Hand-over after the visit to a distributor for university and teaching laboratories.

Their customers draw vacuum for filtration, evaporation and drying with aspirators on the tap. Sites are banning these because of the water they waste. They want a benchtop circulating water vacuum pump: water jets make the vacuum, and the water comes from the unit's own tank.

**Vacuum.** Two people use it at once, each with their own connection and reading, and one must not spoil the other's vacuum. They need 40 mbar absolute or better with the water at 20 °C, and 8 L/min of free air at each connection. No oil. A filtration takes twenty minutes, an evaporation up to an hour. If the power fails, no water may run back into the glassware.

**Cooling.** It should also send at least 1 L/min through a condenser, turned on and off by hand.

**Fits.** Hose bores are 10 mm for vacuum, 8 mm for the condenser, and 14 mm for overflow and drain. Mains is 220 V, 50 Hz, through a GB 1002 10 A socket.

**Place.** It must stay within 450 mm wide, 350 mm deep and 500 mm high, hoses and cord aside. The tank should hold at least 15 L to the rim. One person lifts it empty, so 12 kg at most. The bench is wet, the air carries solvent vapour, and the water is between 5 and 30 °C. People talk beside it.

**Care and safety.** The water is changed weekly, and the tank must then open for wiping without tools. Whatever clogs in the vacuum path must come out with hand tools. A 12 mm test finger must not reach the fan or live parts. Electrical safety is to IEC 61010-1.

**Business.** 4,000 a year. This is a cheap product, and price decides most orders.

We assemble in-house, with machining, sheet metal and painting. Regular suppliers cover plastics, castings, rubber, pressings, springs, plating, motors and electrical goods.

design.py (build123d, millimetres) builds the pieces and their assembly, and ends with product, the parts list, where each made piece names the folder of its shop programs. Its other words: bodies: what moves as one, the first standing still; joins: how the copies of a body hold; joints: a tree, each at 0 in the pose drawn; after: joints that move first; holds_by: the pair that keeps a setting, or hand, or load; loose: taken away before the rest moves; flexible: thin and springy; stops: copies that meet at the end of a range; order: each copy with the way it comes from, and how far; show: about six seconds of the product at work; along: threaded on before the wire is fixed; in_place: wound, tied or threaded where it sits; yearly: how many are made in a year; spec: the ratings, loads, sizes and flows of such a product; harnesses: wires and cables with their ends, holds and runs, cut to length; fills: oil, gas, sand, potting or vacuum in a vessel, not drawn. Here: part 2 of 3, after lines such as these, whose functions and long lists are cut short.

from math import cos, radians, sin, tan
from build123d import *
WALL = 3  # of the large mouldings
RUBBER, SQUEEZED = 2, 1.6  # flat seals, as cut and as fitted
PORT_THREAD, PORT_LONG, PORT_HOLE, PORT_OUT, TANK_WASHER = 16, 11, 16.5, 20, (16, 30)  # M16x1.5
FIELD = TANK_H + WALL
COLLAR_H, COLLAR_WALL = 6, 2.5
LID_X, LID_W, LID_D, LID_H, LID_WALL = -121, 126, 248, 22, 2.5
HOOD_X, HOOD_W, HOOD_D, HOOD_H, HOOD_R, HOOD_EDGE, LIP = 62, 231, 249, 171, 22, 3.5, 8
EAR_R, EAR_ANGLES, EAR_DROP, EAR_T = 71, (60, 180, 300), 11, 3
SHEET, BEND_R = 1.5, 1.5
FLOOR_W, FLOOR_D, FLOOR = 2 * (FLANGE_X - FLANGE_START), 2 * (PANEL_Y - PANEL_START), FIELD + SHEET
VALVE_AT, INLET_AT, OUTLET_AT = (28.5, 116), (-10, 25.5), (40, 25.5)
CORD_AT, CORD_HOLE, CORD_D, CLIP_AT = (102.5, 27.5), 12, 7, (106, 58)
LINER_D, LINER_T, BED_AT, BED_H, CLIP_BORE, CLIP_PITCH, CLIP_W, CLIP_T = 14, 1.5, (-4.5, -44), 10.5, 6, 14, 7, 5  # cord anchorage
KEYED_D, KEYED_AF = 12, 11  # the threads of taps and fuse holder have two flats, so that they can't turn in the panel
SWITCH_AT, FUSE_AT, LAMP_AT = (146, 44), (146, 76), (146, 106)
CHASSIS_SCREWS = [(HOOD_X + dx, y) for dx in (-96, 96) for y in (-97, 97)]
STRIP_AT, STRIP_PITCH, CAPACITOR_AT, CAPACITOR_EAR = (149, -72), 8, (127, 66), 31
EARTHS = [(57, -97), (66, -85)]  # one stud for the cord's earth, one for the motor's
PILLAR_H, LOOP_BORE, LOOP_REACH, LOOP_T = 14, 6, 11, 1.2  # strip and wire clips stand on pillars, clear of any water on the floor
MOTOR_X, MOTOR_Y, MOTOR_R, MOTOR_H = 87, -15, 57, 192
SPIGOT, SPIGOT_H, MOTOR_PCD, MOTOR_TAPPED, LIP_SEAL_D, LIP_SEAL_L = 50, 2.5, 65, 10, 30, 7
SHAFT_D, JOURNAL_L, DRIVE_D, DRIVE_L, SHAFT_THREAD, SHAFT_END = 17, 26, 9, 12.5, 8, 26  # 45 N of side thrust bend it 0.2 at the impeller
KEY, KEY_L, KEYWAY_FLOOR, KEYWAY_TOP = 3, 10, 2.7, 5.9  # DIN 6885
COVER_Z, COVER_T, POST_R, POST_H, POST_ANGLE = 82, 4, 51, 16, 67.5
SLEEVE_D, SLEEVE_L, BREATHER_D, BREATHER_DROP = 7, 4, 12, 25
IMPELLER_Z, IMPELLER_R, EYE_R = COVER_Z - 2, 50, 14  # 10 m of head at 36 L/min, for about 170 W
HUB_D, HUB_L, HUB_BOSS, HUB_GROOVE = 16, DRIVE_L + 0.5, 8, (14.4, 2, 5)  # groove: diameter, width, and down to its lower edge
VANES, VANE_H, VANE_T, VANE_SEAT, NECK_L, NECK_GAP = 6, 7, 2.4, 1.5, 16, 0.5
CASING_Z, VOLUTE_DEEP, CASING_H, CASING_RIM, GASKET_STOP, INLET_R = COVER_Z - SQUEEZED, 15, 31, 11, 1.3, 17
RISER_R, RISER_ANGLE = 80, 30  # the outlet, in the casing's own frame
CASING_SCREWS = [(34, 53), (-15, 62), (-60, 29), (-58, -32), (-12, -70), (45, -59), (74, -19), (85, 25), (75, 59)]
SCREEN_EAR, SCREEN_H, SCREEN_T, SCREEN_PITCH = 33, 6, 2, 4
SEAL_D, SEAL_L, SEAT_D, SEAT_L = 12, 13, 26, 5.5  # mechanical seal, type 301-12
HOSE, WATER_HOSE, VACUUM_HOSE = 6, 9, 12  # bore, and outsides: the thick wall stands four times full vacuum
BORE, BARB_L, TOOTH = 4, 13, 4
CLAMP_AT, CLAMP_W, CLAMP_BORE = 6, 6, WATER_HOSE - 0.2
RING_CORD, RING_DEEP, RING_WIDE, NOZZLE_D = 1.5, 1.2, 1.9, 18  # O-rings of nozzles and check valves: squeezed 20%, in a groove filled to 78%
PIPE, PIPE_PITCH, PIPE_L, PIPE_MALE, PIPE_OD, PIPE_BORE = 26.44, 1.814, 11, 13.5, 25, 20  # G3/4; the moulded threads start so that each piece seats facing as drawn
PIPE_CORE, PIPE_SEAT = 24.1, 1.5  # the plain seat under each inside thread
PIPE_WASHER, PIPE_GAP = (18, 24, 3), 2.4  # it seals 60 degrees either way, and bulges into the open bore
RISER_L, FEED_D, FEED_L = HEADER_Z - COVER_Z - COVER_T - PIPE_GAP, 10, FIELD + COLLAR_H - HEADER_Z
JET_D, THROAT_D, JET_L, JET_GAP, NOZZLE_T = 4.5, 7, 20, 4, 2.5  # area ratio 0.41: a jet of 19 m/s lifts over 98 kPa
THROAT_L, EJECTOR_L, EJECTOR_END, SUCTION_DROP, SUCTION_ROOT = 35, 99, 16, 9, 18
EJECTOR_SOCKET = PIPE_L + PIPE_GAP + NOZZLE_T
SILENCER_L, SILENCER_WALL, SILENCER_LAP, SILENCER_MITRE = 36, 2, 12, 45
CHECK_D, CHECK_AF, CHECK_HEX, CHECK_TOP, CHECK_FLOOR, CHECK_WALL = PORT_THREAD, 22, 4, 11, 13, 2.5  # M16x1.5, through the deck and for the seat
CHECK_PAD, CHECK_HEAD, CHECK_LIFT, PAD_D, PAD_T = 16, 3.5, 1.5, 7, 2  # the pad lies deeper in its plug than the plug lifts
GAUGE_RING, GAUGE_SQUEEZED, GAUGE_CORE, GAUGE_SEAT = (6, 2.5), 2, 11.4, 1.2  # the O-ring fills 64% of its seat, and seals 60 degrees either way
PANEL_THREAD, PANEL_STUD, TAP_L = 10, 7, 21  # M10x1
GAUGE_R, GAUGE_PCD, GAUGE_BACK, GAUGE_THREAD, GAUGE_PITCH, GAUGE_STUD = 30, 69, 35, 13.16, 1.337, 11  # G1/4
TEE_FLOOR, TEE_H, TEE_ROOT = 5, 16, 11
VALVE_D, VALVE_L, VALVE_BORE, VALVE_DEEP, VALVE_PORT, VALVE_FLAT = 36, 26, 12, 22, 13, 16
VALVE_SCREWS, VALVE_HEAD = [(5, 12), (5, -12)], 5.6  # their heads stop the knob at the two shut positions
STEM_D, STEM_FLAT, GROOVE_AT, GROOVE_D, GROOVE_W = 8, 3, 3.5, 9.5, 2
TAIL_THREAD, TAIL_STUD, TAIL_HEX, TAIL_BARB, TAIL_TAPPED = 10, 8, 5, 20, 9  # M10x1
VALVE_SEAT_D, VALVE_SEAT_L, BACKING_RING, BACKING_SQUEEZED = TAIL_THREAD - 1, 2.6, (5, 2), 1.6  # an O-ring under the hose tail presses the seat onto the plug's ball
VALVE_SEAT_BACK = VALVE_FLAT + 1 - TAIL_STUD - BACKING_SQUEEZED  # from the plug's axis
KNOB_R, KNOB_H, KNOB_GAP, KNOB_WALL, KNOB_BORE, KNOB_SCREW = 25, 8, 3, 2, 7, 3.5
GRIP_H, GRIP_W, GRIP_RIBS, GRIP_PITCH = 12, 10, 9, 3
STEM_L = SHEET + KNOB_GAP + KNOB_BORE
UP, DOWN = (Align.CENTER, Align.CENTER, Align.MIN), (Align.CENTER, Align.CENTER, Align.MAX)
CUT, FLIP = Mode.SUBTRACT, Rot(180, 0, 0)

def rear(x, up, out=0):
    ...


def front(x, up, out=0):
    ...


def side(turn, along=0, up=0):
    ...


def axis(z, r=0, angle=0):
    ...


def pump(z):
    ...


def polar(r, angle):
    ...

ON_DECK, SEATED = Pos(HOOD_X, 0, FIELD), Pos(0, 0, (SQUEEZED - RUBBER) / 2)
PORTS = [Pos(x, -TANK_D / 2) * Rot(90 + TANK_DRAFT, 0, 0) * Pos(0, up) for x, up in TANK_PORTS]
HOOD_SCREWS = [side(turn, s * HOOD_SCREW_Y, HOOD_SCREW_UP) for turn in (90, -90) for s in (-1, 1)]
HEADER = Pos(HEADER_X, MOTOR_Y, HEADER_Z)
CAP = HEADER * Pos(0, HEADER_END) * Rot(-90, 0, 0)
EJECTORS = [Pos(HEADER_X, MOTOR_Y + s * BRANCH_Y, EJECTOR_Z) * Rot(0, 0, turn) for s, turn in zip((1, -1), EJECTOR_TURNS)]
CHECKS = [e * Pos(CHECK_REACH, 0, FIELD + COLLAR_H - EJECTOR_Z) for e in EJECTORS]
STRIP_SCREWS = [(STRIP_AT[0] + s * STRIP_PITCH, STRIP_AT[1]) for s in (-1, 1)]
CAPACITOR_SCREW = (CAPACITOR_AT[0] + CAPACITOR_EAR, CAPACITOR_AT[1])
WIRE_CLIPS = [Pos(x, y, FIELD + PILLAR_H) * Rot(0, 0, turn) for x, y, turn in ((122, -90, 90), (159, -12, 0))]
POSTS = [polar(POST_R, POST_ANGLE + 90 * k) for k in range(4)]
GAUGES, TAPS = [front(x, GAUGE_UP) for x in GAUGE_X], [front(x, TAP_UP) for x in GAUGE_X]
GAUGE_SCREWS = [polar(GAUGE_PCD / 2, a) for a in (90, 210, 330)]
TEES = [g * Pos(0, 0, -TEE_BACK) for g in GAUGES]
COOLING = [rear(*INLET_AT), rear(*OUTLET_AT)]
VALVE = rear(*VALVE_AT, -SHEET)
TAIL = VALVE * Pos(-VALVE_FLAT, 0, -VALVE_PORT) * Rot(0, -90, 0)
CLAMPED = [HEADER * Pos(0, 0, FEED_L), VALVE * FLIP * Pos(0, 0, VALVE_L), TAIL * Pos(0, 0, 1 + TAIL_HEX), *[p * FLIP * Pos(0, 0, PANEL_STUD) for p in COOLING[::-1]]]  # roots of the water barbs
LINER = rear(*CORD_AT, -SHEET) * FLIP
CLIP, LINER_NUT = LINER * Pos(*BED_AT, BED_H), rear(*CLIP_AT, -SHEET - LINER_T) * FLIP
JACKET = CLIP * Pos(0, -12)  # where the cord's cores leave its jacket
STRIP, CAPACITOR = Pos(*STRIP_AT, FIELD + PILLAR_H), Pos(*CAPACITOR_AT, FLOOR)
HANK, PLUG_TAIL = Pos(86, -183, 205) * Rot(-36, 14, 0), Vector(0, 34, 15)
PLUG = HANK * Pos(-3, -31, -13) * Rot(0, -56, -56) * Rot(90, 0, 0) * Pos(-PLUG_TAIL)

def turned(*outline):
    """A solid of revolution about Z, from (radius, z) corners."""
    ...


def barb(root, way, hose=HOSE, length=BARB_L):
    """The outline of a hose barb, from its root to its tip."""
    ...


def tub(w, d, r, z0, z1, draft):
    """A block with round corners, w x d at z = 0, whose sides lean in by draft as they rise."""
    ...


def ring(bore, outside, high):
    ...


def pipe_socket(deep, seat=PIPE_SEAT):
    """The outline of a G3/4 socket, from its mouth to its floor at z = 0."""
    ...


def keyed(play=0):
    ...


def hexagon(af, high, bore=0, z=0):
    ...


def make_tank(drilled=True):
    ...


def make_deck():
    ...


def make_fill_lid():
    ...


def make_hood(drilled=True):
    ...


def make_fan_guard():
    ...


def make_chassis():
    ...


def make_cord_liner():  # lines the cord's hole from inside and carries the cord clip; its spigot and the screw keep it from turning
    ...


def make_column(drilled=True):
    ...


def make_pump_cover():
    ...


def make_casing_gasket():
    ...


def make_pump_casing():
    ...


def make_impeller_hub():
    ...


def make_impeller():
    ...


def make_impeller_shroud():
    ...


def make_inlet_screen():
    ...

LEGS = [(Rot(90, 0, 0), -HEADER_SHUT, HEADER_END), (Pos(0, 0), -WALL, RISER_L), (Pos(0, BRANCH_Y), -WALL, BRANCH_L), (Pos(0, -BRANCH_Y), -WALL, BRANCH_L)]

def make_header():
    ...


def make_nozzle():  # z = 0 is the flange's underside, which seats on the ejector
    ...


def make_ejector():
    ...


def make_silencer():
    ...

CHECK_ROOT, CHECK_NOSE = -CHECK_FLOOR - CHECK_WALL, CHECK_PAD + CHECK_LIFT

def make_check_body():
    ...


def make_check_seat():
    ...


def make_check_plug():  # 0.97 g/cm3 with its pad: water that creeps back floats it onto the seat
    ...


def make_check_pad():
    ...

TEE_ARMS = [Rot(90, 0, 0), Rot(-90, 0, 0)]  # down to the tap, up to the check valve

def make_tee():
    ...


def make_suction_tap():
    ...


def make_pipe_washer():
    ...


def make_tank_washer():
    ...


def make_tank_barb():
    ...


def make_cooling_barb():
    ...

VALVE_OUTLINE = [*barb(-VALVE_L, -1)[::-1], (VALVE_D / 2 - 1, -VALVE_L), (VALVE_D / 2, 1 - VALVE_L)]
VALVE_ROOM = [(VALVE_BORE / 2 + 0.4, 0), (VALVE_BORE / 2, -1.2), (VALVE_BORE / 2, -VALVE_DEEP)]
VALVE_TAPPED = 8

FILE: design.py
def make_valve_body():
    with BuildPart() as body:  # z = 0 lies on the panel; water enters along the axis and leaves at the side
        add(turned(*VALVE_OUTLINE, (VALVE_D / 2, 0), *VALVE_ROOM, (BORE / 2, -VALVE_DEEP), (BORE / 2, -VALVE_L - BARB_L)))
        split(bisect_by=Plane.YZ.offset(-VALVE_FLAT))
        with Locations(Pos(-VALVE_FLAT, 0, -VALVE_PORT) * Rot(0, -90, 0)):
            Cylinder(TAIL_THREAD / 2, TAIL_TAPPED, align=DOWN, mode=CUT)
            Cylinder(VALVE_SEAT_D / 2, VALVE_FLAT, align=DOWN, mode=CUT)
        with Locations(*VALVE_SCREWS):
            Cylinder(3 / 2, VALVE_TAPPED, align=DOWN, mode=CUT)
            Cylinder(2.5 / 2, VALVE_TAPPED + 2, align=DOWN, mode=CUT)
    return body.part


def make_valve_seat():
    with BuildPart() as seat:  # z = 0 is its back; the face is curved to the ball
        add(ring(BORE, VALVE_SEAT_D - 0.1, VALVE_SEAT_L))
        with Locations((0, 0, VALVE_SEAT_BACK)):
            Sphere(PLUG_R, mode=CUT)
    return seat.part


PLUG_R, PLUG_L, PLUG_HOLLOW, BALL_ARC, BALL_NECK = VALVE_BORE / 2 - 0.02, VALVE_DEEP - 0.3, 14, 45, 2
PLUG_OUTLINE = [(STEM_D / 2 - 0.55, STEM_L), (STEM_D / 2 - 0.05, STEM_L - 0.5), (STEM_D / 2 - 0.05, -0.1), (PLUG_R, -0.1), (PLUG_R, 0.6 - PLUG_L), (PLUG_R - 0.5, -PLUG_L)]


def make_valve_plug():
    with BuildPart() as plug:  # the panel keeps it in; the cross hole meets the side port when the knob's bar is upright
        add(turned((0, STEM_L), *PLUG_OUTLINE, (0, -PLUG_L)))
        with Locations((0, 0, -GROOVE_AT - GROOVE_W / 2)):
            add(ring(GROOVE_D, VALVE_D, GROOVE_W), mode=CUT)
        with BuildSketch(Plane.XZ.shift_origin((0, 0, -VALVE_PORT))):  # ball between two round necks
            SlotArc(Edge.make_circle(PLUG_R + BALL_NECK / 2, start_angle=-BALL_ARC, end_angle=BALL_ARC), BALL_NECK)
            with Locations(*[polar(PLUG_R + BALL_NECK / 2, s * BALL_ARC) for s in (-1, 1)]):
                Rectangle(PLUG_R, BALL_NECK, align=(Align.MIN, Align.CENTER))
        revolve(axis=Axis.Z, mode=CUT)
        with Locations((0, 0, -PLUG_L)):
            Cylinder(5 / 2, PLUG_HOLLOW, align=UP, mode=CUT)
        with Locations(Pos(0, 0, -VALVE_PORT) * Rot(90, 0, 0)):
            Cylinder(BORE / 2, VALVE_D, mode=CUT)
        with Locations((0, STEM_FLAT, STEM_L)):
            Box(STEM_D, STEM_D, KNOB_BORE + 1, align=(Align.CENTER, Align.MIN, Align.MAX), mode=CUT)
    return plug.part


def grip(inset):
    """The knob's arched bar."""
    crown = (KNOB_R ** 2 + (GRIP_H - 3) ** 2) / (2 * (GRIP_H - 3))
    with BuildPart() as bar:
        with Locations((0, 0, KNOB_H)):
            add(tub(2 * KNOB_R - 2.5 - 2 * inset, GRIP_W - 2 * inset, 3 - inset, -KNOB_WALL, GRIP_H + 1, 5))
        with Locations(Pos(0, 0, KNOB_H + GRIP_H - crown) * Rot(90, 0, 0)):
            Cylinder(crown - inset, KNOB_R, mode=Mode.INTERSECT)
    return bar.part


def make_knob(drilled=True):
    with BuildPart() as hollow:
        add(grip(KNOB_WALL))
        Cone(KNOB_R - KNOB_WALL, KNOB_R - KNOB_WALL - 0.2, KNOB_H - KNOB_WALL, align=UP)
        Cone(6.5, 6.8, KNOB_H + GRIP_H, align=UP, mode=CUT)  # hub
        with Locations((0, KNOB_R / 2, 0)):  # web for the set screw
            add(tub(5.2, KNOB_R, 1, 0, KNOB_H - KNOB_WALL, -1), mode=CUT)
        Cone(2.8, 2, KNOB_H + GRIP_H - KNOB_WALL, align=UP)
        with BuildSketch(Plane.XY.offset(KNOB_BORE)):
            Circle(STEM_D / 2)
            split(bisect_by=Plane.XZ.offset(-STEM_FLAT - 0.05))
        extrude(amount=-KNOB_BORE, taper=-0.6)
    with BuildPart() as ribs:  # they run up the bar's flanks and over its crest
        with Locations((0, 0, KNOB_H)), GridLocations(GRIP_PITCH, 0, GRIP_RIBS, 1):
            add(tub(1.8, 2 * GRIP_W, 0.4, 0, GRIP_H + 1, 1))
        add(grip(-0.5), mode=Mode.INTERSECT)
    with BuildPart() as knob:
        Cone(KNOB_R, KNOB_R - 0.2, KNOB_H, align=UP)
        fillet(knob.edges().group_by(Axis.Z)[-1], 0.6)
        add([grip(0), ribs.part])
        add(hollow.part, mode=CUT)
        with Locations((0, VALVE_SCREWS[0][1])):  # stop lug
            Box(2 * VALVE_SCREWS[0][0] - VALVE_HEAD, 10, KNOB_GAP - 0.4, align=DOWN)
        if drilled:
            with Locations(Pos(0, 0, KNOB_SCREW) * Rot(-90, 0, 0)):
                Cylinder(3 / 2, KNOB_R, align=UP, mode=CUT)
    return knob.part


# Bought units
def make_motor():
    bore, seat = SHAFT_D / 2 + 0.1, LIP_SEAL_L - SPIGOT_H
    with BuildPart() as motor:  # z = 0 is the flange's face
        add(turned((bore, seat), (LIP_SEAL_D / 2, seat), (LIP_SEAL_D / 2, -SPIGOT_H), (SPIGOT / 2, -SPIGOT_H), (SPIGOT / 2, 0), (40, 0), (40, 28), (48, 32), (48, 158), (bore, 158)))
        with Locations((0, 0, 42)), PolarLocations(MOTOR_R - 6, 24, 7.5):
            Box(9.9, 2, 112, align=UP)
        with PolarLocations(MOTOR_PCD / 2, 4, 45):
            Cylinder(5 / 2, MOTOR_TAPPED, align=UP, mode=CUT)
    return motor.part


def make_motor_cowl():
    with BuildPart() as cowl:
        with Locations((0, 0, MOTOR_H)):
            Cylinder(MOTOR_R, 52, align=DOWN)
        fillet(cowl.edges().group_by(Axis.Z)[-1], 12)
        offset(amount=-1, openings=cowl.faces().sort_by(Axis.Z)[0])
        with Locations(*[(p.position.X, p.position.Y, MOTOR_H) for p in GridLocations(10, 10, 7, 7) if p.position.length < 35]):
            Box(7, 7, 4, mode=CUT)
    return cowl.part


def shaft_key():
    with BuildPart() as key:  # z = 0 is the impeller's shoulder
        with BuildSketch(Plane.YZ.offset(KEYWAY_FLOOR)):
            with Locations((0, -DRIVE_L / 2)):
                SlotOverall(KEY_L, KEY, rotation=90)
        extrude(amount=KEY)
    return key.part


def make_motor_rotor():
    reach, r = FLOOR - IMPELLER_Z, SHAFT_D / 2
    with BuildPart() as rotor:
        add(turned((0, 0), (r, 0), (r, 162), (12, 162), (12, 182), (0, 182)))
        with Locations((0, 0, -reach)):  # M8, and the seats of impeller and mechanical seal
            add(turned((0, -SHAFT_END), (3, -SHAFT_END), (SHAFT_THREAD / 2, 1 - SHAFT_END), (SHAFT_THREAD / 2, -DRIVE_L), (DRIVE_D / 2 - 0.01, -DRIVE_L), (DRIVE_D / 2 - 0.01, 0),
                       (SEAL_D / 2 - 0.3, 0), (SEAL_D / 2, 1), (SEAL_D / 2, JOURNAL_L), (r, JOURNAL_L + 6), (r, reach), (0, reach)))
            add(shaft_key(), mode=CUT)
        with Locations((0, 0, 172)), PolarLocations(29, 7):
            Box(38, 2, 18)
    return rotor.part


def make_motor_seal():  # its lip faces the tank, and is packed with grease
    r, out = SHAFT_D / 2, LIP_SEAL_D / 2 + 0.15
    return turned((r - 0.3, 2), (r + 1.5, LIP_SEAL_L), (out, LIP_SEAL_L), (out, 0), (out - 2, 0), (out - 2, 5), (r + 2.2, 5), (r + 2.2, 0.5), (r + 1.2, 0.5))


def make_gauge():
    with BuildPart() as gauge:
        add(turned((0, 1), (GAUGE_R - 1.5, 1), (GAUGE_R - 1.5, 7), (GAUGE_R, 7), (GAUGE_R + 1, 6), (GAUGE_R + 1, 1), (GAUGE_R + 8, 1), (GAUGE_R + 8, 0), (GAUGE_R, 0), (GAUGE_R, -22), (GAUGE_R - 2, -24),
                   (GAUGE_THREAD / 2, -24), (GAUGE_THREAD / 2, -GAUGE_BACK - GAUGE_STUD), (1.5, -GAUGE_BACK - GAUGE_STUD), (1.5, -GAUGE_BACK), (0, -GAUGE_BACK)))
        with Locations((0, 0, -GAUGE_BACK)):
            Box(14, 14, 12, align=UP)
        with Locations(*GAUGE_SCREWS):
            Hole(3.4 / 2)
    return gauge.part


def make_gauge_dial():
    with BuildPart() as dial:
        with BuildSketch(Plane.XY.offset(1)):
            Circle(GAUGE_R - 1.5)
            for r, ticks, long, wide in ((24, 51, 2, 0.3), (23, 11, 4, 0.8)):
                with PolarLocations(r, ticks, -45, 270, endpoint=True):
                    Rectangle(long, wide, mode=CUT)
        extrude(amount=0.5)
    return dial.part


def make_gauge_pointer():
    with BuildPart() as pointer:
        with BuildSketch(Pos(0, 0, 1.7) * Rot(0, 0, -135)):
            Circle(3)
            Polygon((-1.5, -8), (1.5, -8), (0.25, 22), (-0.25, 22), align=None)
        extrude(amount=0.5)
    return pointer.part


def make_gauge_window():
    return turned((0, 4), (GAUGE_R - 1.5, 4), (GAUGE_R - 1.5, 6), (0, 6))


def make_switch():
    with BuildPart() as body:
        add(turned((0, 2), (10.5, 2), (11.5, 1), (11.5, 0), (9.85, 0), (9.85, -14), (0, -14)))
        with BuildSketch(Plane.XZ):  # sprung wings
            Polygon((-10, -0.8), (-10.75, -2.9), (-9.6, -13), (9.6, -13), (10.75, -2.9), (10, -0.8), align=None)
        extrude(amount=2.5, both=True)
        with Locations((0, 9.8)):  # key
            Box(2, 1.6, 5, align=DOWN)
        Sphere(8.5, mode=CUT)
        with Locations((0, -3.5, -14), (0, 3.5, -14)):
            Box(4.8, 0.8, 8, align=DOWN)
    return body.part


def make_switch_rocker():
    with BuildPart() as rocker:
        with BuildSketch(Plane.YZ):
            Polygon((-9, -4), (9, -4), (9, 5), (0, 1.8), (-9, 1.8), align=None)
        extrude(amount=9, both=True)
        Sphere(8.3, mode=Mode.INTERSECT)
    return rocker.part


def make_fuse_holder():
    with BuildPart() as holder:
        add(turned((0, 10), (5.5, 10), (6, 3), (7.5, 3), (7.5, 0), (5, 0), (5, -26), (0, -26)))
        extrude(keyed(), -10)
        with Locations((0, -3.5, -26), (0, 3.5, -26)):
            Box(4.8, 0.8, 8, align=DOWN)
    return holder.part


def make_lamp():
    return turned((0, 3.5), (3, 3.5), (4, 2), (6.3, 2), (7, 1.3), (7, 0), (6, 0), (6, -32), (0, -32))


def make_capacitor():
    with BuildPart() as case:
        Box(50, 37, 25, align=UP)
        fillet(case.edges().filter_by(Axis.Y), 1)
        with Locations((CAPACITOR_EAR, 0)):
            Box(14, 12, 2.5, align=UP)
            Hole(4.3 / 2)
    return case.part


def make_terminal_strip():
    with BuildPart() as strip:
        Box(3 * STRIP_PITCH, 5, 6.4, align=UP)
        with GridLocations(STRIP_PITCH, 0, 4, 1):
            Box(STRIP_PITCH - 1, 16.5, 6.4, align=UP)
            with Locations((0, -4.2, 13), (0, 4.2, 13)):
                Cylinder(3, 7, align=DOWN)
                Cylinder(2.2, 2, align=DOWN, mode=CUT)
            with Locations(Pos(0, 0, 3.4) * Rot(90, 0, 0)):
                Hole(1.4)
        with GridLocations(STRIP_PITCH, 0, 3, 1):
            Hole(2.7 / 2)
    return strip.part


def make_cord_clip():
    with BuildPart() as bar:
        with BuildSketch():
            SlotCenterToCenter(CLIP_PITCH, CLIP_W)
            with GridLocations(CLIP_PITCH, 0, 2, 1):
                Circle(1.6, mode=CUT)
        extrude(amount=CLIP_T)
        Cylinder(CLIP_BORE / 2, CLIP_W, rotation=(90, 0, 0), mode=CUT)
    return bar.part


def make_wire_clip():
    r = LOOP_BORE / 2 + LOOP_T
    with BuildPart() as clip:  # the screw is at the origin
        with BuildSketch(Plane.XZ):
            with Locations((-LOOP_REACH, 0)):
                Rectangle(LOOP_REACH + 5, 2 * LOOP_T, align=(Align.MIN, Align.MIN))
            with Locations((-LOOP_REACH, r)):
                Circle(r)
                Circle(LOOP_BORE / 2, mode=CUT)
        extrude(amount=5, both=True)
        Hole(4.4 / 2)
    return clip.part


def make_cord():
    clamped, tail = JACKET * Pos(0, 19), PLUG * Pos(PLUG_TAIL)
    fall = [LINER * Pos(-2.5, -12, 9), LINER, Pos(100, -142, 249), Pos(97, -150, 222), HANK * Pos(9, 16, 0), HANK * Pos(7, 12, -24)]
    loops = [HANK * Rot(0, 10, 0) * Pos(19 * cos(radians(a)), 11 - a / 42, -3 - 32 * sin(radians(a))) for a in range(100, 641, 45)]
    wraps = [HANK * Pos(29 * cos(radians(a)), 3 + 23 * sin(radians(a)), 11 - a / 47) for a in range(45, 901, 45)]
    with BuildPart() as cord:
        with BuildLine() as path:
            start = Line(JACKET.position, clamped.position)
            Spline([p.position for p in (clamped, *fall, *loops, HANK * Pos(27, 0, 17), *wraps, HANK * Pos(-22, -20, -8), tail)],
                   tangents=(start % 0, (tail * Pos(0, -1)).position - tail.position), tangent_scalars=(1, 1))
        with BuildSketch(Plane(start @ 0, z_dir=start % 0)):
            Circle(CORD_D / 2)
        sweep(path=path.wire())
        add(CLIP * Pos(0, CLIP_W / 2) * Rot(90, 0, 0) * ring(CLIP_BORE, CORD_D + 1, CLIP_W), mode=CUT)  # the jacket, as the clip squeezes it
    return cord.part


def make_plug():
    with BuildPart() as plug:  # angled plug; z = 0 meets the wall socket
        with BuildSketch() as face:
            Polygon((-22, -17), (22, -17), (9, 20), (-9, 20), align=None)
            fillet(face.vertices(), 8)
        extrude(amount=23, taper=8)
        fillet(plug.edges().group_by(Axis.Z)[-1], 3)
        ribs = [p for s in range(2, 14, 4) for p in ((4.5 + s / 6, s), (4.2, s), (4.2, s + 1.5), (4.8 + s / 6, s + 1.5))]
        add(Pos(PLUG_TAIL) * Rot(90, 0, 0) * turned((0, 0), (4.5, 0), *ribs, (7, 22), (0, 22)))  # bend relief
    return plug.part


def make_plug_pins():
    with BuildPart() as pins:  # GB 1002, 10 A: two slanted blades and the earth blade
        for x, y, turn, long in ((-6.85, -4, -30, 18), (6.85, -4, 30, 18), (0, 10.3, 0, 21)):
            with Locations(Pos(x, y) * Rot(0, 0, -turn)):
                Box(1.5, 6.3, long, align=DOWN)
    return pins.part


def make_header_cap():
    deep, r = PIPE_L + PIPE_GAP, PIPE / 2 + WALL
    with BuildPart() as cap:  # z = 0 is the floor under the washer
        with BuildSketch(Plane.XY.offset(-deep)):
            Circle(r)
            with PolarLocations(r, 8):
                Rectangle(3, 2.4)
        extrude(amount=deep + WALL, taper=1)
        add(FLIP * turned((0, deep), *pipe_socket(deep), (0, 0)), mode=CUT)
    return cap.part


def make_hose_clamp():
    with BuildPart() as clamp:
        Cylinder(CLAMP_BORE / 2 + 0.6, CLAMP_W)
        with PolarLocations(CLAMP_BORE / 2 + 2, 2, 60, 120):  # tabs for the pliers
            Box(5, 0.6, CLAMP_W - 2)
        Hole(CLAMP_BORE / 2)
    return clamp.part


def make_hose_tail():
    with BuildPart() as tail:
        add(hexagon(14, TAIL_HEX))
        add(turned((0, -TAIL_STUD), (TAIL_THREAD / 2, -TAIL_STUD), (TAIL_THREAD / 2, TAIL_HEX), *barb(TAIL_HEX, 1, length=TAIL_BARB), (0, TAIL_HEX + TAIL_BARB)))
        Hole(BORE / 2)
    return tail.part


def make_drain_stopper():  # a cap, stretched over the barb's bead while the drain hose is off
    with BuildPart() as cap:  # z = 0 lies on the barb's tip
        add(turned((0, 0), (7.5, 0), (7.5, -13), (10, -13), (10, 1.5), (9, 2.5), (0, 2.5)))
        Box(14, 2.5, 15, align=UP)  # pull tab
    return cap.part


def make_seal_head():  # rubber bellows, spring and carbon ring
    return turned((SEAL_D / 2 - 0.2, 0), (12, 0), (12, 2), (11, 2), (11, 8), (12, 8), (12, 11), (9, 11), (9, SEAL_L), (6.5, SEAL_L), (6.5, 6), (SEAL_D / 2 - 0.2, 6))


def o_ring(bore, cord):
    with BuildPart() as seal:
        Torus((bore + cord) / 2, cord / 2)
    return seal.part


def pan_screw(d, long, head, high, point=False):
    with BuildPart() as screw:
        Cylinder(head / 2, high, align=UP)
        fillet(screw.edges().group_by(Axis.Z)[-1], high / 2)
        add(turned((0, 0), (d / 2, 0), *(((d / 2, 0.8 * d - long), (d / 10, -long)) if point else ((d / 2, -long),)), (0, -long)))
        with Locations((0, 0, high)), PolarLocations(0, 2, 0, 180):
            Box(head / 2, d / 5, high, mode=CUT)
    return screw.part


def set_screw(d, long, dog=0):
    with BuildPart() as screw:
        Cylinder(d / 2, long, align=DOWN)
        if dog:
            add(Pos(0, 0, -long) * ring(dog, d + 1, d / 2), mode=CUT)
        add(hexagon(d / 2, 2, z=-2), mode=CUT)
    return screw.part


if __name__ == "__main__":
    tapping_42, tapping_29 = pan_screw(4.2, 13, 8, 3.4, True), pan_screw(2.9, 9.5, 5.5, 2.4, True)
    pipe_washer, pipe_seated = make_pipe_washer(), Pos(0, 0, (PIPE_GAP - PIPE_WASHER[2]) / 2)
    behind, motor_screws = Pos(0, 0, -SHEET) * FLIP, [axis(FIELD - SLEEVE_L, MOTOR_PCD / 2, 45 + 90 * k) * FLIP for k in range(4)]
    assembly = Compound(children=[
        Location() * make_tank(),  # Tank-1
        *[p * SEATED * make_tank_washer() for p in PORTS],  # Tank washer
        *[p * Pos(0, 0, SQUEEZED) * make_tank_barb() for p in PORTS],  # Tank barb
        *[p * Pos(0, 0, -WALL) * FLIP * hexagon(22, 5, PORT_THREAD) for p in PORTS],  # Tank nut
        PORTS[1] * Pos(0, 0, SQUEEZED + PORT_OUT) * make_drain_stopper(),  # Drain stopper-1
        Pos(0, 0, FIELD) * make_deck(),  # Deck-1
        Pos(LID_X, 0, FIELD) * make_fill_lid(),  # Fill lid-1
        ON_DECK * make_chassis(),  # Chassis-1
        *[Pos(x, y, FLOOR) * tapping_42 for x, y in CHASSIS_SCREWS],  # Chassis screw
        *[p * behind * turned((2, -0.9), (2.7, -0.9), (2.7, 0), (3.95, 0), (3.95, 2), (2, 2)) for p in HOOD_SCREWS],  # Clinch nut
        ON_DECK * make_hood(),  # Hood-1
        *[p * Pos(0, 0, WALL) * pan_screw(4, 8, 8, 3.1) for p in HOOD_SCREWS],  # Hood screw
        axis(FIELD + HOOD_H) * make_fan_guard(),  # Fan guard-1
        *[axis(FIELD + HOOD_H - EAR_DROP - EAR_T, EAR_R, a) * FLIP * tapping_29 for a in EAR_ANGLES],  # Guard screw
        axis(FLOOR) * make_motor(),  # Motor-1
        axis(FLOOR) * make_motor_cowl(),  # Motor cowl-1
        axis(FLOOR) * make_motor_rotor(),  # Motor rotor-1
        axis(FLOOR - SPIGOT_H) * make_motor_seal(),  # Motor seal-1
        *[p * FLIP * ring(5.3, SLEEVE_D, SLEEVE_L) for p in motor_screws],  # Motor sleeve
        *[p * ring(5.3, 10, 1) for p in motor_screws],  # Motor washer
        *[p * Pos(0, 0, 1) * ring(5.1, 9.2, 1.2) for p in motor_screws],  # Motor lock washer
        *[p * Pos(0, 0, 2.2) * pan_screw(5, 16, 9.5, 3.7) for p in motor_screws],  # Motor screw
        pump(COVER_Z + POST_H) * make_column(),  # Column-1
        *[pump(COVER_Z + POST_H - WALL) * Pos(p) * FLIP * tapping_42 for p in POSTS],  # Column screw
        pump(COVER_Z) * make_pump_cover(),  # Pump cover-1
        axis(IMPELLER_Z + SEAL_L) * ring(SEAL_D + 1, SEAT_D + 0.6, SEAT_L),  # Seal seat-1
        axis(IMPELLER_Z) * make_seal_head(),  # Seal head-1
        axis(IMPELLER_Z) * shaft_key(),  # Impeller key-1
        axis(IMPELLER_Z) * make_impeller_hub(),  # Impeller hub-1
        axis(IMPELLER_Z) * make_impeller(),  # Impeller-1
        axis(IMPELLER_Z - WALL - VANE_H) * make_impeller_shroud(),  # Impeller shroud-1
        axis(IMPELLER_Z - HUB_L) * FLIP * ring(8.4, 16, 1.6),  # Impeller washer-1
        axis(IMPELLER_Z - HUB_L - 1.6) * FLIP * hexagon(13, 9.2, SHAFT_THREAD),  # Impeller nut-1
        pump(CASING_Z) * SEATED * make_casing_gasket(),  # Casing gasket-1
        pump(CASING_Z) * make_pump_casing(),  # Pump casing-1
        *[pump(CASING_Z - COVER_T) * Pos(x, y) * FLIP * pan_screw(3.5, 16, 6.6, 2.9, True) for x, y in CASING_SCREWS],  # Casing screw
        pump(CASING_Z - CASING_H - SCREEN_T + SCREEN_H) * make_inlet_screen(),  # Inlet screen-1
        *[pump(CASING_Z - CASING_H - 2 * SCREEN_T + SCREEN_H) * p * FLIP * tapping_29 for p in PolarLocations(SCREEN_EAR, 2)],  # Screen screw
        HEADER * make_header(),  # Header-1
        CAP * Pos(0, 0, PIPE_GAP) * make_header_cap(),  # Header cap-1
        HEADER * Pos(0, 0, -RISER_L - PIPE_GAP) * pipe_seated * pipe_washer,  # Pipe washer-1
        CAP * pipe_seated * pipe_washer,  # Pipe washer-2
        *[e * Pos(0, 0, NOZZLE_T) * pipe_seated * pipe_washer for e in EJECTORS],  # Pipe washer
        *[e * make_nozzle() for e in EJECTORS],  # Nozzle
        *[e * Pos(0, 0, -RING_DEEP / 2) * o_ring(NOZZLE_D, RING_CORD) for e in EJECTORS],  # Nozzle O-ring
        *[e * make_ejector() for e in EJECTORS],  # Ejector
        *[Pos(e.position) * Pos(0, 0, SILENCER_LAP - EJECTOR_L) * make_silencer() for e in EJECTORS],  # Silencer
        *[c * make_check_body() for c in CHECKS],  # Check valve body
        *[c * Pos(0, 0, -COLLAR_H - WALL) * FLIP * hexagon(22, 5, PORT_THREAD) for c in CHECKS],  # Check valve nut
        *[c * make_check_plug() for c in CHECKS],  # Check valve plug
        *[c * Pos(0, 0, CHECK_PAD - PAD_T) * make_check_pad() for c in CHECKS],  # Check valve pad
        *[c * Pos(0, 0, CHECK_HEX + RING_DEEP / 2) * o_ring(CHECK_D, RING_CORD) for c in CHECKS],  # Check valve O-ring
        *[c * make_check_seat() for c in CHECKS],  # Check valve seat
        *[p * make_suction_tap() for p in TAPS],  # Suction tap
        *[p * make_cooling_barb() for p in COOLING],  # Cooling barb
        *[p * behind * hexagon(17, 5, KEYED_D) for p in TAPS],  # Tap nut
        *[p * behind * hexagon(14, 3, PANEL_THREAD) for p in COOLING],  # Panel nut
        *[p * Pos(0, 0, 1) * ring(HOSE, WATER_HOSE, BARB_L - 1) for p in CLAMPED],  # Hose end
        *[p * Pos(0, 0, CLAMP_AT) * make_hose_clamp() for p in CLAMPED],  # Hose clamp
        *[g * make_gauge() for g in GAUGES],  # Gauge
        *[g * make_gauge_dial() for g in GAUGES],  # Gauge dial
        *[g * make_gauge_pointer() for g in GAUGES],  # Gauge pointer
        *[g * make_gauge_window() for g in GAUGES],  # Gauge window
        *[g * Pos(u, v, 1) * pan_screw(2.9, 6.5, 5.5, 2.4, True) for g in GAUGES for u, v in GAUGE_SCREWS],  # Gauge screw
        *[t * Pos(0, 0, TEE_FLOOR + GAUGE_SQUEEZED / 2) * o_ring(*GAUGE_RING) for t in TEES],  # Gauge O-ring
        *[t * make_tee() for t in TEES],  # Tee
        VALVE * make_valve_body(),  # Valve body-1
        VALVE * make_valve_plug(),  # Valve plug-1
        VALVE * Pos(0, 0, -GROOVE_AT) * o_ring(GROOVE_D, 1.5),  # Valve O-ring-1
        *[VALVE * Pos(x, y, SHEET) * pan_screw(3, 8, VALVE_HEAD, 2.4) for x, y in VALVE_SCREWS],  # Valve screw
        TAIL * Pos(0, 0, VALVE_SEAT_BACK - VALVE_FLAT) * FLIP * make_valve_seat(),  # Valve seat-1
        TAIL * Pos(0, 0, VALVE_SEAT_BACK - VALVE_FLAT + BACKING_SQUEEZED / 2) * o_ring(*BACKING_RING),  # Seat O-ring-1
        TAIL * ring(10.2, 13.5, 1),  # Sealing ring-1
        TAIL * Pos(0, 0, 1) * make_hose_tail(),  # Hose tail-1
        rear(*VALVE_AT, KNOB_GAP) * make_knob(),  # Knob-1
        rear(*VALVE_AT, KNOB_GAP + KNOB_SCREW) * Pos(0, STEM_FLAT + 20) * Rot(-90, 0, 0) * set_screw(3, 20),  # Knob set screw-1
        front(*SWITCH_AT) * make_switch(),  # Switch-1
        front(*SWITCH_AT) * make_switch_rocker(),  # Switch rocker-1
        front(*FUSE_AT) * make_fuse_holder(),  # Fuse holder-1
        front(*LAMP_AT) * make_lamp(),  # Lamp-1
        *[front(*p) * behind * hexagon(14, 2, 12) for p in (FUSE_AT, LAMP_AT)],  # Bezel nut
        CAPACITOR * make_capacitor(),  # Capacitor-1
        Pos(*CAPACITOR_SCREW, FLOOR + 2.5) * tapping_42,  # Chassis screw-5
        STRIP * make_terminal_strip(),  # Terminal strip-1
        *[Pos(x, y, FIELD + PILLAR_H + 6.4) * pan_screw(2.2, 16, 4.2, 1.8, True) for x, y in STRIP_SCREWS],  # Strip screw
        *[p * make_wire_clip() for p in WIRE_CLIPS],  # Wire clip
        *[p * Pos(0, 0, 2 * LOOP_T) * tapping_42 for p in WIRE_CLIPS],  # Wire clip screw
        *[Pos(x, y, FIELD) * turned((0, 0), (2, 0), (2, 12), (0, 12)) for x, y in EARTHS],  # Earth stud
        *[Pos(x, y, FLOOR + z) * hexagon(7, 3.2, 4) for z in (0, 4.9) for x, y in EARTHS],  # Earth nut
        *[Pos(x, y, FLOOR + 4) * ring(4.1, 7.6, 0.9) for x, y in EARTHS],  # Earth lock washer
        LINER * make_cord_liner(),  # Cord liner-1
        CLIP * make_cord_clip(),  # Cord clip-1
        *[CLIP * Pos(s * CLIP_PITCH / 2, 0, CLIP_T) * pan_screw(2.9, 13, 5.5, 2.4, True) for s in (-1, 1)],  # Cord screw
        rear(*CLIP_AT) * pan_screw(3, 10, 5.6, 2.4),  # Clip screw-1
        LINER_NUT * ring(3.2, 7, 0.5),  # Clip washer-1
        LINER_NUT * Pos(0, 0, 0.5) * hexagon(5.5, 4, 3),  # Clip nut-1
        Location() * make_cord(),  # Mains cord-1
        PLUG * make_plug(),  # Mains plug-1
        PLUG * make_plug_pins(),  # Mains plug pins-1
    ])


def at(place, x=0, y=0, z=0):
    return [round(v, 2) for v in (place * Pos(x, y, z)).position]


def way(place, x=0, y=0, z=1):
    return [round(v, 5) for v in (place * Pos(x, y, z)).position - place.position]


def copies(piece, *numbers):
    """The copies of a piece from the first number to the last, or from 1."""
    return [f"{piece}-{n}" for n in range(numbers[0] if numbers[1:] else 1, numbers[-1] + 1)]


def thread(male, d, pitch, start, end, place=Location()):
    return {"male": male, "d": d, "pitch": pitch, "from": at(place, z=start), "to": at(place, z=end)}


def made(folder, material, finish, *threads):
    return {"folder": folder, "material": material, "finish": finish, **({"threads": list(threads)} if threads else {})}


def unit(name, material, finish, grams, *threads):
    return {"bought": name, "material": material, "finish": finish, "grams": grams, **({"threads": list(threads)} if threads else {})}


def stainless(name):
    return {"bought": name, "material": "stainless steel 304", "finish": "stainless steel"}


def put(source, travel, *names):
    return {"put": list(names), "from": source, "travel": travel}


def by_way(names, *moves):
    return {"put": names, "path": list(moves)}


def end(copy, by, place, spot, out=(0, 0, 1), **more):
    return {"on": copy, "by": by, "at": at(place, *spot), "out": way(place, *out), **more}


def hose(name, outside, first, last, length, *through):
    return {"name": name, "after": "Hose clamp-5", "ends": {"a": first, "b": last}, "runs": [["a", length, *through, "b"]],
            "cables": [{"kind": f"brown rubber hose {outside}x{HOSE}", "d": outside, "from": "a", "to": "b"}]}


def pushed(copy, root):
    """The end of a vacuum hose, stretched over a barb."""
    return end(copy, "fitting", root, (0, 0, 1))


def clamped(n):
    """The nth end of a water hose, on its barb and under its clamp."""
    return end(WATER_BARBS[n - 1], "fitting", CLAMPED[n - 1], (0, 0, BARB_L), drawn=f"Hose end-{n}")


def clipped(n):
    return {"by": f"Wire clip-{n}", "at": at(WIRE_CLIPS[n - 1], -LOOP_REACH, 0, LOOP_BORE / 2 + LOOP_T), "along": way(WIRE_CLIPS[n - 1], 0, 1, 0)}


WHITE, BLUE, NATURAL, BLACK = "#ece9e6 plastic", "#2f62b0 plastic", "#e4e6ee plastic", "black plastic"
MOTOR = "long-shaft capacitor induction motor for immersed pumps, IEC 56 B14, 220 V 50 Hz 180 W, 2800 rpm, stainless shaft 17 x 186, with thermal cut-out and leads"
GAUGE = "flanged back-entry vacuum gauge 60, -1 to 0 bar, G1/4"
SEAL, SWITCH, CORD_SET = "mechanical seal 301-12, carbon, ceramic, FKM", "snap-in rocker switch, 20 mm round, single pole, 10 A 250 V", "mains cord set 3 x 0.75 mm2, 1 m, with moulded angled plug GB 1002, 10 A 250 V"
ABOVE, BELOW, FRONT, REAR = [0, 0, 1], [0, 0, -1], way(front(0, 0)), way(rear(0, 0))
IN_FRONT, IN_REAR = way(front(0, 0), z=-1), way(rear(0, 0), z=-1)
INWARD, WATER_BARBS = (0, 0, -1), ["Header-1", "Valve body-1", "Hose tail-1", "Cooling barb-2", "Cooling barb-1"]

product = {
    "name": "Benchtop circulating water vacuum pump",
    "yearly": 4000,
    "pieces": {
        "Tank": made("tank", "PP", BLUE),
        "Deck": made("deck", "PP", BLUE),
        "Fill lid": made("fill_lid", "PP", WHITE),
        "Hood": made("hood", "PP V0", WHITE),
        "Fan guard": made("fan_guard", "PP V0", WHITE),
        "Chassis": made("chassis", "steel DC01", "#ece9e6 paint"),
        "Cord liner": made("cord_liner", "PP V0", WHITE),
        "Tank barb": made("tank_barb", "PP", NATURAL, thread(True, PORT_THREAD, 1.5, 0, -PORT_LONG)),
        "Tank washer": made("tank_washer", "rubber EPDM", "black rubber"),
        "Column": made("column", "PP-GF30", BLACK),
        "Pump cover": made("pump_cover", "PP-GF30", BLACK, thread(False, PIPE, PIPE_PITCH, COVER_T + PIPE_SEAT, COVER_T + PIPE_GAP + PIPE_L, Pos(polar(RISER_R, RISER_ANGLE)))),
        "Casing gasket": made("casing_gasket", "rubber EPDM", "black rubber"),
        "Pump casing": made("pump_casing", "PP-GF30", BLACK),
        "Impeller hub": made("impeller_hub", "brass C360", "brass"),
        "Impeller": made("impeller", "PP-GF30", "grey plastic"),
        "Impeller shroud": made("impeller_shroud", "PP-GF30", "grey plastic"),
        "Inlet screen": made("inlet_screen", "PP", NATURAL),
        "Header": made("header", "PP", NATURAL, *[thread(True, PIPE, PIPE_PITCH, PIPE_MALE - last, -last, place) for place, _, last in LEGS]),
        "Pipe washer": made("pipe_washer", "rubber EPDM", "black rubber"),
        "Nozzle": made("nozzle", "PP", NATURAL),
        "Ejector": made("ejector", "PP", NATURAL, thread(False, PIPE, PIPE_PITCH, NOZZLE_T, EJECTOR_SOCKET)),
        "Silencer": made("silencer", "TPE", "grey plastic"),
        "Check valve body": made("check_body", "PP", NATURAL, thread(True, CHECK_D, 1.5, CHECK_HEX + RING_DEEP, CHECK_TOP), thread(True, CHECK_D, 1.5, 0, CHECK_ROOT)),
        "Check valve seat": made("check_seat", "PP", NATURAL, thread(False, CHECK_D, 1.5, CHECK_HEX + RING_DEEP, CHECK_TOP + 1)),
        "Check valve plug": made("check_plug", "PP", NATURAL),
        "Check valve pad": made("check_pad", "rubber FKM", "black rubber"),
        "Tee": made("tee", "PP", NATURAL, thread(False, GAUGE_THREAD, GAUGE_PITCH, TEE_FLOOR + GAUGE_SEAT, TEE_H)),
        "Suction tap": made("suction_tap", "PP", NATURAL, thread(True, KEYED_D, 1.5, 0, -PANEL_STUD)),
        "Cooling barb": made("cooling_barb", "brass C360", "brass", thread(True, PANEL_THREAD, 1, 0, -PANEL_STUD)),
        "Valve body": made("valve_body", "brass C360", "brass"),
        "Valve plug": made("valve_plug", "brass C360", "brass"),
        "Valve seat": made("valve_seat", "PTFE", "white plastic"),
        "Knob": made("knob", "ABS", NATURAL),
        "Motor": unit(MOTOR, "aluminium", "grey paint", 3500, *[thread(False, 5, 0.8, 0, MOTOR_TAPPED, p) for p in PolarLocations(MOTOR_PCD / 2, 4, 45)]),
        "Motor cowl": unit(MOTOR, "mild steel", "grey paint", 100),
        "Motor rotor": unit(MOTOR, "stainless steel 304", "stainless steel", 950, thread(True, SHAFT_THREAD, 1.25, -DRIVE_L, -SHAFT_END, Pos(0, 0, IMPELLER_Z - FLOOR))),  # shaft, cage and fan
        "Motor seal": unit("rotary shaft seal 17 x 30 x 7, type A, FKM", "rubber FKM", "black rubber", 8),
        "Impeller key": unit("parallel key DIN6885 A 3 x 3 x 10, stainless", "stainless steel 304", "stainless steel", 0.7),
        "Header cap": unit("threaded pipe cap G3/4, PP", "PP", NATURAL, 7, thread(False, PIPE, PIPE_PITCH, -PIPE_SEAT, -PIPE_L - PIPE_GAP)),
        "Hose end": unit("rubber water hose 9 x 6", "rubber NBR", "#6b4a32 rubber", 0.8),
        "Hose clamp": {**unit("spring band hose clamp for 9 mm hose, 6 wide", "stainless spring steel 301", "stainless steel", 1), "flexible": True},
        "Seal seat": unit(SEAL, "rubber FKM cup round a ceramic ring", "black rubber", 8),
        "Seal head": unit(SEAL, "rubber FKM", "black rubber", 12),  # with its stainless spring and carbon ring, at working length
        "Gauge": unit(GAUGE, "brass", "chrome", 110, thread(True, GAUGE_THREAD, GAUGE_PITCH, -GAUGE_BACK, -GAUGE_BACK - GAUGE_STUD)),  # brass works in a steel case
        "Gauge dial": unit(GAUGE, "aluminium", "white paint", 4),
        "Gauge pointer": unit(GAUGE, "aluminium", "black paint", 0.2),
        "Gauge window": unit(GAUGE, "acrylic", "clear", 6),
        "Switch": unit(SWITCH, "pa6", BLACK, 4.1),
        "Switch rocker": unit(SWITCH, "pc", BLACK, 1.6),
        "Fuse holder": unit("panel fuse holder M12 with fuse 5 x 20, T 3.15 A 250 V", "pa6", BLACK, 8, thread(True, 12, 1, 0, -10)),
        "Lamp": unit("plastic panel indicator lamp 12 mm, neon, 230 V AC, red", "pc", "red plastic", 8, thread(True, 12, 1, 0, -30)),
        "Capacitor": unit("motor run capacitor CBB61, 6 uF 450 V, with leads", "abs filled with film and resin", BLACK, 60),
        "Terminal strip": unit("terminal strip, 4 poles, 2.5 mm2, 450 V, 24 A", "pa6", "white plastic", 9),
        "Cord clip": unit("cord clamp bar, nylon, for two screws 14 apart", "pa6", BLACK, 0.5),
        "Wire clip": {**unit("nylon P-clip 6 mm, 10 wide, M4, black", "pa6", BLACK, 0.65), "flexible": True},
        "Mains cord": unit(CORD_SET, "soft pvc", "white plastic", 60),
        "Mains plug": unit(CORD_SET, "pvc", "white plastic", 30),
        "Mains plug pins": unit(CORD_SET, "brass", "nickel", 5),
        "Hose tail": unit("hose barb fitting M10x1, hose 6 mm, straight, brass", "brass", "brass", 14, thread(True, TAIL_THREAD, 1, -1, -TAIL_STUD)),
        "Sealing ring": unit("flat sealing ring DIN 7603 10 x 13.5 x 1, copper, for M10", "copper", "copper", 0.5),
        "Drain stopper": unit("push-on rubber end cap with pull tab, bore 15 x 13", "rubber EPDM", "white rubber", 4),
        **{nut: unit("plastic lock nut M16x1.5, hexagon 22, 5 thick", "pa6", NATURAL, 1.5, thread(False, PORT_THREAD, 1.5, 0, 5)) for nut in ("Tank nut", "Check valve nut")},
        "Tap nut": unit("plastic lock nut M12x1.5, hexagon 17, 5 thick", "pa6", NATURAL, 0.8, thread(False, KEYED_D, 1.5, 0, 5)),
        "Panel nut": unit("thin panel nut M10x1, hexagon 14, 3 thick, brass", "brass", "nickel", 2.5, thread(False, PANEL_THREAD, 1, 0, 3)),
        "Bezel nut": unit("thin panel nut M12x1, hexagon 14, 2 thick, brass", "brass", "nickel", 1, thread(False, 12, 1, 0, 2)),

        "Check valve O-ring": {"bought": "ORING 16x1.5", "material": "rubber FKM"},
        "Nozzle O-ring": {"bought": "ORING 18x1.5", "material": "rubber FKM"},
        "Gauge O-ring": {"bought": "ORING 6x2.5", "material": "rubber FKM"},
        "Seat O-ring": {"bought": "ORING 5x2", "material": "rubber FKM"},
        "Valve O-ring": {"bought": "ORING 9.5x1.5", "material": "rubber FKM"},
        "Clinch nut": {"bought": "CLINCH M4"},
        "Earth stud": {"bought": "STUD M4x12"},
        "Earth lock washer": unit("spring lock washer M4, DIN 127 B, 4.1 x 7.6 x 0.9", "zinc steel", "zinc steel", 0.2),
        "Earth nut": {"bought": "ISO4032 M4"},
        "Clip nut": {"bought": "ISO10511 M3"},
        "Clip washer": {"bought": "ISO7089 M3"},
        "Knob set screw": {"bought": "ISO4026 M3x20"},
        "Hood screw": stainless("ISO7045 M4x8"),
        "Chassis screw": stainless("TAPPING 4.2x13"),
        "Column screw": stainless("TAPPING 4.2x13"),
        "Wire clip screw": stainless("TAPPING 4.2x13"),
        "Cord screw": stainless("TAPPING 2.9x13"),
        "Casing screw": stainless("TAPPING 3.5x16"),
        "Guard screw": stainless("TAPPING 2.9x9.5"),
        "Screen screw": stainless("TAPPING 2.9x9.5"),
        "Gauge screw": stainless("TAPPING 2.9x6.5"),
        "Strip screw": stainless("TAPPING 2.2x16"),
        "Valve screw": stainless("ISO7045 M3x8"),
        "Clip screw": stainless("ISO7045 M3x10"),
        "Motor screw": stainless("ISO7045 M5x16"),
        "Motor lock washer": unit("spring lock washer M5, DIN 127 B, 5.1 x 9.2 x 1.2", "stainless spring steel 301", "stainless steel", 0.4),
        "Motor washer": stainless("ISO7089 M5"),
        "Motor sleeve": unit("compression limiter for M5, 5.3 x 7 x 4, stainless", "stainless steel 304", "stainless steel", 0.5),
        "Impeller washer": stainless("ISO7089 M8"),
        "Impeller nut": stainless("ISO7040 M8"),
    },
    "bodies": {
        "frame": [],
        "rotor": ["Motor rotor-1", "Seal head-1", "Impeller key-1", "Impeller hub-1", "Impeller-1", "Impeller shroud-1", "Impeller washer-1", "Impeller nut-1"],
        "knob": ["Valve plug-1", "Valve O-ring-1", "Knob-1", "Knob set screw-1"],
        "lid": ["Fill lid-1"],
        "rocker": ["Switch rocker-1"],
        **{f"check plug {n}": [f"Check valve plug-{n}", f"Check valve pad-{n}"] for n in (1, 2)},
        **{f"pointer {n}": [f"Gauge pointer-{n}"] for n in (1, 2)},
    },
    "joins": [
        ["Deck-1", "Tank-1", "rests"],
        ["Drain stopper-1", "Tank barb-2", "press"],
        *[[c, "Chassis-1", "press"] for c in copies("Clinch nut", 4) + copies("Earth stud", 2)],
        ["Switch-1", "Chassis-1", "snap"],
        *[[f"Hose end-{n}", spigot, "press"] for n, spigot in enumerate(WATER_BARBS, 1)],
        *[[f"Hose clamp-{n}", f"Hose end-{n}", "clamp"] for n in range(1, 6)],
        ["Cord clip-1", "Mains cord-1", "clamp"],
        *[[f"Gauge window-{n}", f"Gauge-{n}", "press"] for n in (1, 2)],
        ["Seal seat-1", "Pump cover-1", "press"],
        ["Seal head-1", "Motor rotor-1", "press"],
        ["Motor seal-1", "Motor-1", "press"],
        ["Impeller-1", "Impeller hub-1", "overmould"],
        ["Impeller shroud-1", "Impeller-1", "weld"],  # ultrasonic
        *[[f"Silencer-{n}", f"Ejector-{n}", "press"] for n in (1, 2)],
        *[[f"Check valve pad-{n}", f"Check valve plug-{n}", "press"] for n in (1, 2)],
    ],
    "joints": [
        {"name": "motor", "type": "hinge", "on": "frame", "moves": "rotor", "at": at(axis(FLOOR + 10)), "axis": ABOVE},
        # The valve is open with the bar upright, and shut at a stop a quarter turn either way
        {"name": "valve", "type": "hinge", "on": "frame", "moves": "knob", "at": at(VALVE, z=-VALVE_PORT), "axis": REAR, "range": [0, 180], "holds_by": ["Valve O-ring-1", "Valve body-1"]},
        {"name": "lid", "type": "slide", "on": "frame", "moves": "lid", "at": [LID_X, 0, FIELD], "axis": ABOVE, "range": [0, 70], "loose": True},
        {"name": "switch", "type": "hinge", "on": "frame", "moves": "rocker", "at": at(front(*SWITCH_AT)), "axis": [1, 0, 0], "range": [0, 20]},
        *[{"name": f"check {n}", "type": "slide", "on": "frame", "moves": f"check plug {n}", "at": at(c), "axis": ABOVE, "range": [0, CHECK_LIFT], "holds_by": "load"} for n, c in enumerate(CHECKS, 1)],
        # The vacuum moves each pointer through a Bourdon tube, which also returns it
        *[{"name": f"gauge {n}", "type": "hinge", "on": "frame", "moves": f"pointer {n}", "at": at(g, z=2), "axis": FRONT, "range": [0, 270], "holds_by": "load"} for n, g in enumerate(GAUGES, 1)],
    ],
    "stops": [
        *[{"joint": "valve", "at": angle, "between": ["Knob-1", f"Valve screw-{n}"]} for n, angle in ((1, 0), (2, 180))],
        *[{"joint": f"check {n}", "at": 0, "between": [f"Check valve plug-{n}", f"Check valve body-{n}"]} for n in (1, 2)],
        *[{"joint": f"check {n}", "at": CHECK_LIFT, "between": [f"Check valve pad-{n}", f"Check valve seat-{n}"]} for n in (1, 2)],
    ],
    "order": [
        {"group": "valve", "steps": [
            {"put": ["Valve plug-1"]}, put(REAR, 20, "Valve O-ring-1"), put(IN_REAR, 30, "Valve body-1"),
            put(way(TAIL), 15, "Valve seat-1"), put(way(TAIL), 15, "Seat O-ring-1"), put(way(TAIL), 10, "Sealing ring-1"), put(way(TAIL), 15, "Hose tail-1")]},
        {"group": "wheel", "steps": [{"put": ["Impeller hub-1"]}, put(ABOVE, 20, "Impeller-1"), put(BELOW, 20, "Impeller shroud-1")]},
        {"group": "drive", "steps": [{"put": ["Motor-1", "Motor cowl-1", "Motor rotor-1"]}, put(BELOW, 200, "Motor seal-1")]},
        {"group": "jets", "steps": [
            {"put": ["Pump cover-1"]}, put(BELOW, 25, "Seal seat-1"), put(ABOVE, 25, "Pipe washer-1"), put(ABOVE, 25, "Header-1"),
            put([0, 1, 0], 10, "Pipe washer-2"), put([0, 1, 0], 20, "Header cap-1"), put(BELOW, 10, *copies("Pipe washer", 3, 4)), put(BELOW, 10, *copies("Nozzle", 2)),
            put(BELOW, 30, *copies("Nozzle O-ring", 2)), put(BELOW, 45, *copies("Ejector", 2))]},
        {"group": "hood", "steps": [{"put": ["Hood-1"]}, put(BELOW, 210, "Fan guard-1"), put(BELOW, 20, *copies("Guard screw", 3))]},
        {"group": "works", "steps": [
            {"put": ["Chassis-1"]}, *[by_way([f"Clinch nut-{n}"], way(p, z=-10), [0, -p.position.Y, 0], [0, 0, 170]) for n, p in enumerate(HOOD_SCREWS, 1)],
            put(BELOW, 15, *copies("Earth stud", 2)), put(BELOW, 20, "Deck-1"), put(ABOVE, 20, *copies("Chassis screw", 4)),
            *[put(ABOVE, 180, *copies(f"Check valve {piece}", 2)) for piece in ("body", "plug", "pad", "O-ring", "seat")], put(BELOW, 30, *copies("Check valve nut", 2)),
            put(ABOVE, 180, "Capacitor-1", "Terminal strip-1"), put(ABOVE, 180, "Chassis screw-5", *copies("Strip screw", 2), *copies("Earth nut", 2)),
            by_way(["Cord liner-1"], way(CLIP, z=8), way(CLIP, 0, -160, 0)), put(REAR, 15, "Clip screw-1"), put(IN_REAR, 15, "Clip washer-1"), put(IN_REAR, 15, "Clip nut-1"),
            {"put": ["Mains cord-1", "Mains plug-1", "Mains plug pins-1"], "in_place": "threaded"}, put(IN_REAR, 15, "Cord clip-1"), put(IN_REAR, 20, *copies("Cord screw", 2)),
            put(FRONT, 40, *copies("Suction tap", 2), "Fuse holder-1", "Lamp-1"), put(IN_FRONT, 40, *copies("Tap nut", 2), *copies("Bezel nut", 2)),
            put(FRONT, 30, "Switch-1", "Switch rocker-1"),
            *[put(FRONT, 55, f"Gauge-{n}", f"Gauge dial-{n}", f"Gauge pointer-{n}", f"Gauge window-{n}") for n in (1, 2)],
            put(FRONT, 15, *copies("Gauge screw", 6)), put(IN_FRONT, 10, *copies("Gauge O-ring", 2)), put(IN_FRONT, 20, *copies("Tee", 2)),
            put(REAR, 25, *copies("Cooling barb", 2)), put(IN_REAR, 25, *copies("Panel nut", 2)),
            put(IN_REAR, 20, "@valve"), put(REAR, 15, *copies("Valve screw", 2)), put(REAR, 15, "Knob-1"), put(way(VALVE, 0, 1, 0), 30, "Knob set screw-1"),
            put(ABOVE, 360, "@drive"), put(BELOW, 200, "Column-1"), *[put(BELOW, 170, *copies(f"Motor {piece}", 4)) for piece in ("sleeve", "washer", "lock washer", "screw")],
            put(BELOW, 220, "@jets"), put(BELOW, 40, *copies("Column screw", 4)), put(BELOW, 50, "Seal head-1"), by_way(["Impeller key-1"], [6, 0, 0], [0, 0, -40]), put(BELOW, 50, "@wheel"),
            put(BELOW, 30, "Impeller washer-1"), put(BELOW, 30, "Impeller nut-1"), put(BELOW, 50, "Casing gasket-1"), put(BELOW, 50, "Pump casing-1"),
            put(BELOW, 45, *copies("Casing screw", len(CASING_SCREWS))), put(BELOW, 20, "Inlet screen-1"), put(BELOW, 20, *copies("Screen screw", 2)), put(BELOW, 45, *copies("Silencer", 2)),
            *[put(way(p), 20, f"Hose {piece}-{n}") for n, p in enumerate(CLAMPED, 1) for piece in ("end", "clamp")], put(ABOVE, 20, *copies("Wire clip", 2)), put(ABOVE, 20, *copies("Wire clip screw", 2)),
            put(ABOVE, 200, *copies("Earth lock washer", 2)), put(ABOVE, 200, *copies("Earth nut", 3, 4)),
            put(ABOVE, 210, "@hood"), put(way(side(90)), 15, *copies("Hood screw", 2)), put(way(side(-90)), 15, *copies("Hood screw", 3, 4))]},
        {"put": ["Tank-1"]}, put(way(PORTS[0]), 10, *copies("Tank washer", 2)), put(way(PORTS[0]), 20, *copies("Tank barb", 2)), put(way(PORTS[0], z=-1), 15, *copies("Tank nut", 2)),
        put(way(PORTS[1]), 20, "Drain stopper-1"), put(ABOVE, 220, "@works"), put(ABOVE, 30, "Fill lid-1"),
    ],
    "harnesses": [
        *[hose(f"Tap hose {n}", VACUUM_HOSE, pushed(f"Suction tap-{n}", tap * FLIP * Pos(0, 0, PANEL_STUD)), pushed(f"Tee-{n}", tee * TEE_ARMS[0] * Pos(0, 0, TEE_ROOT)), 92) for n, tap, tee in zip((1, 2), TAPS, TEES)],
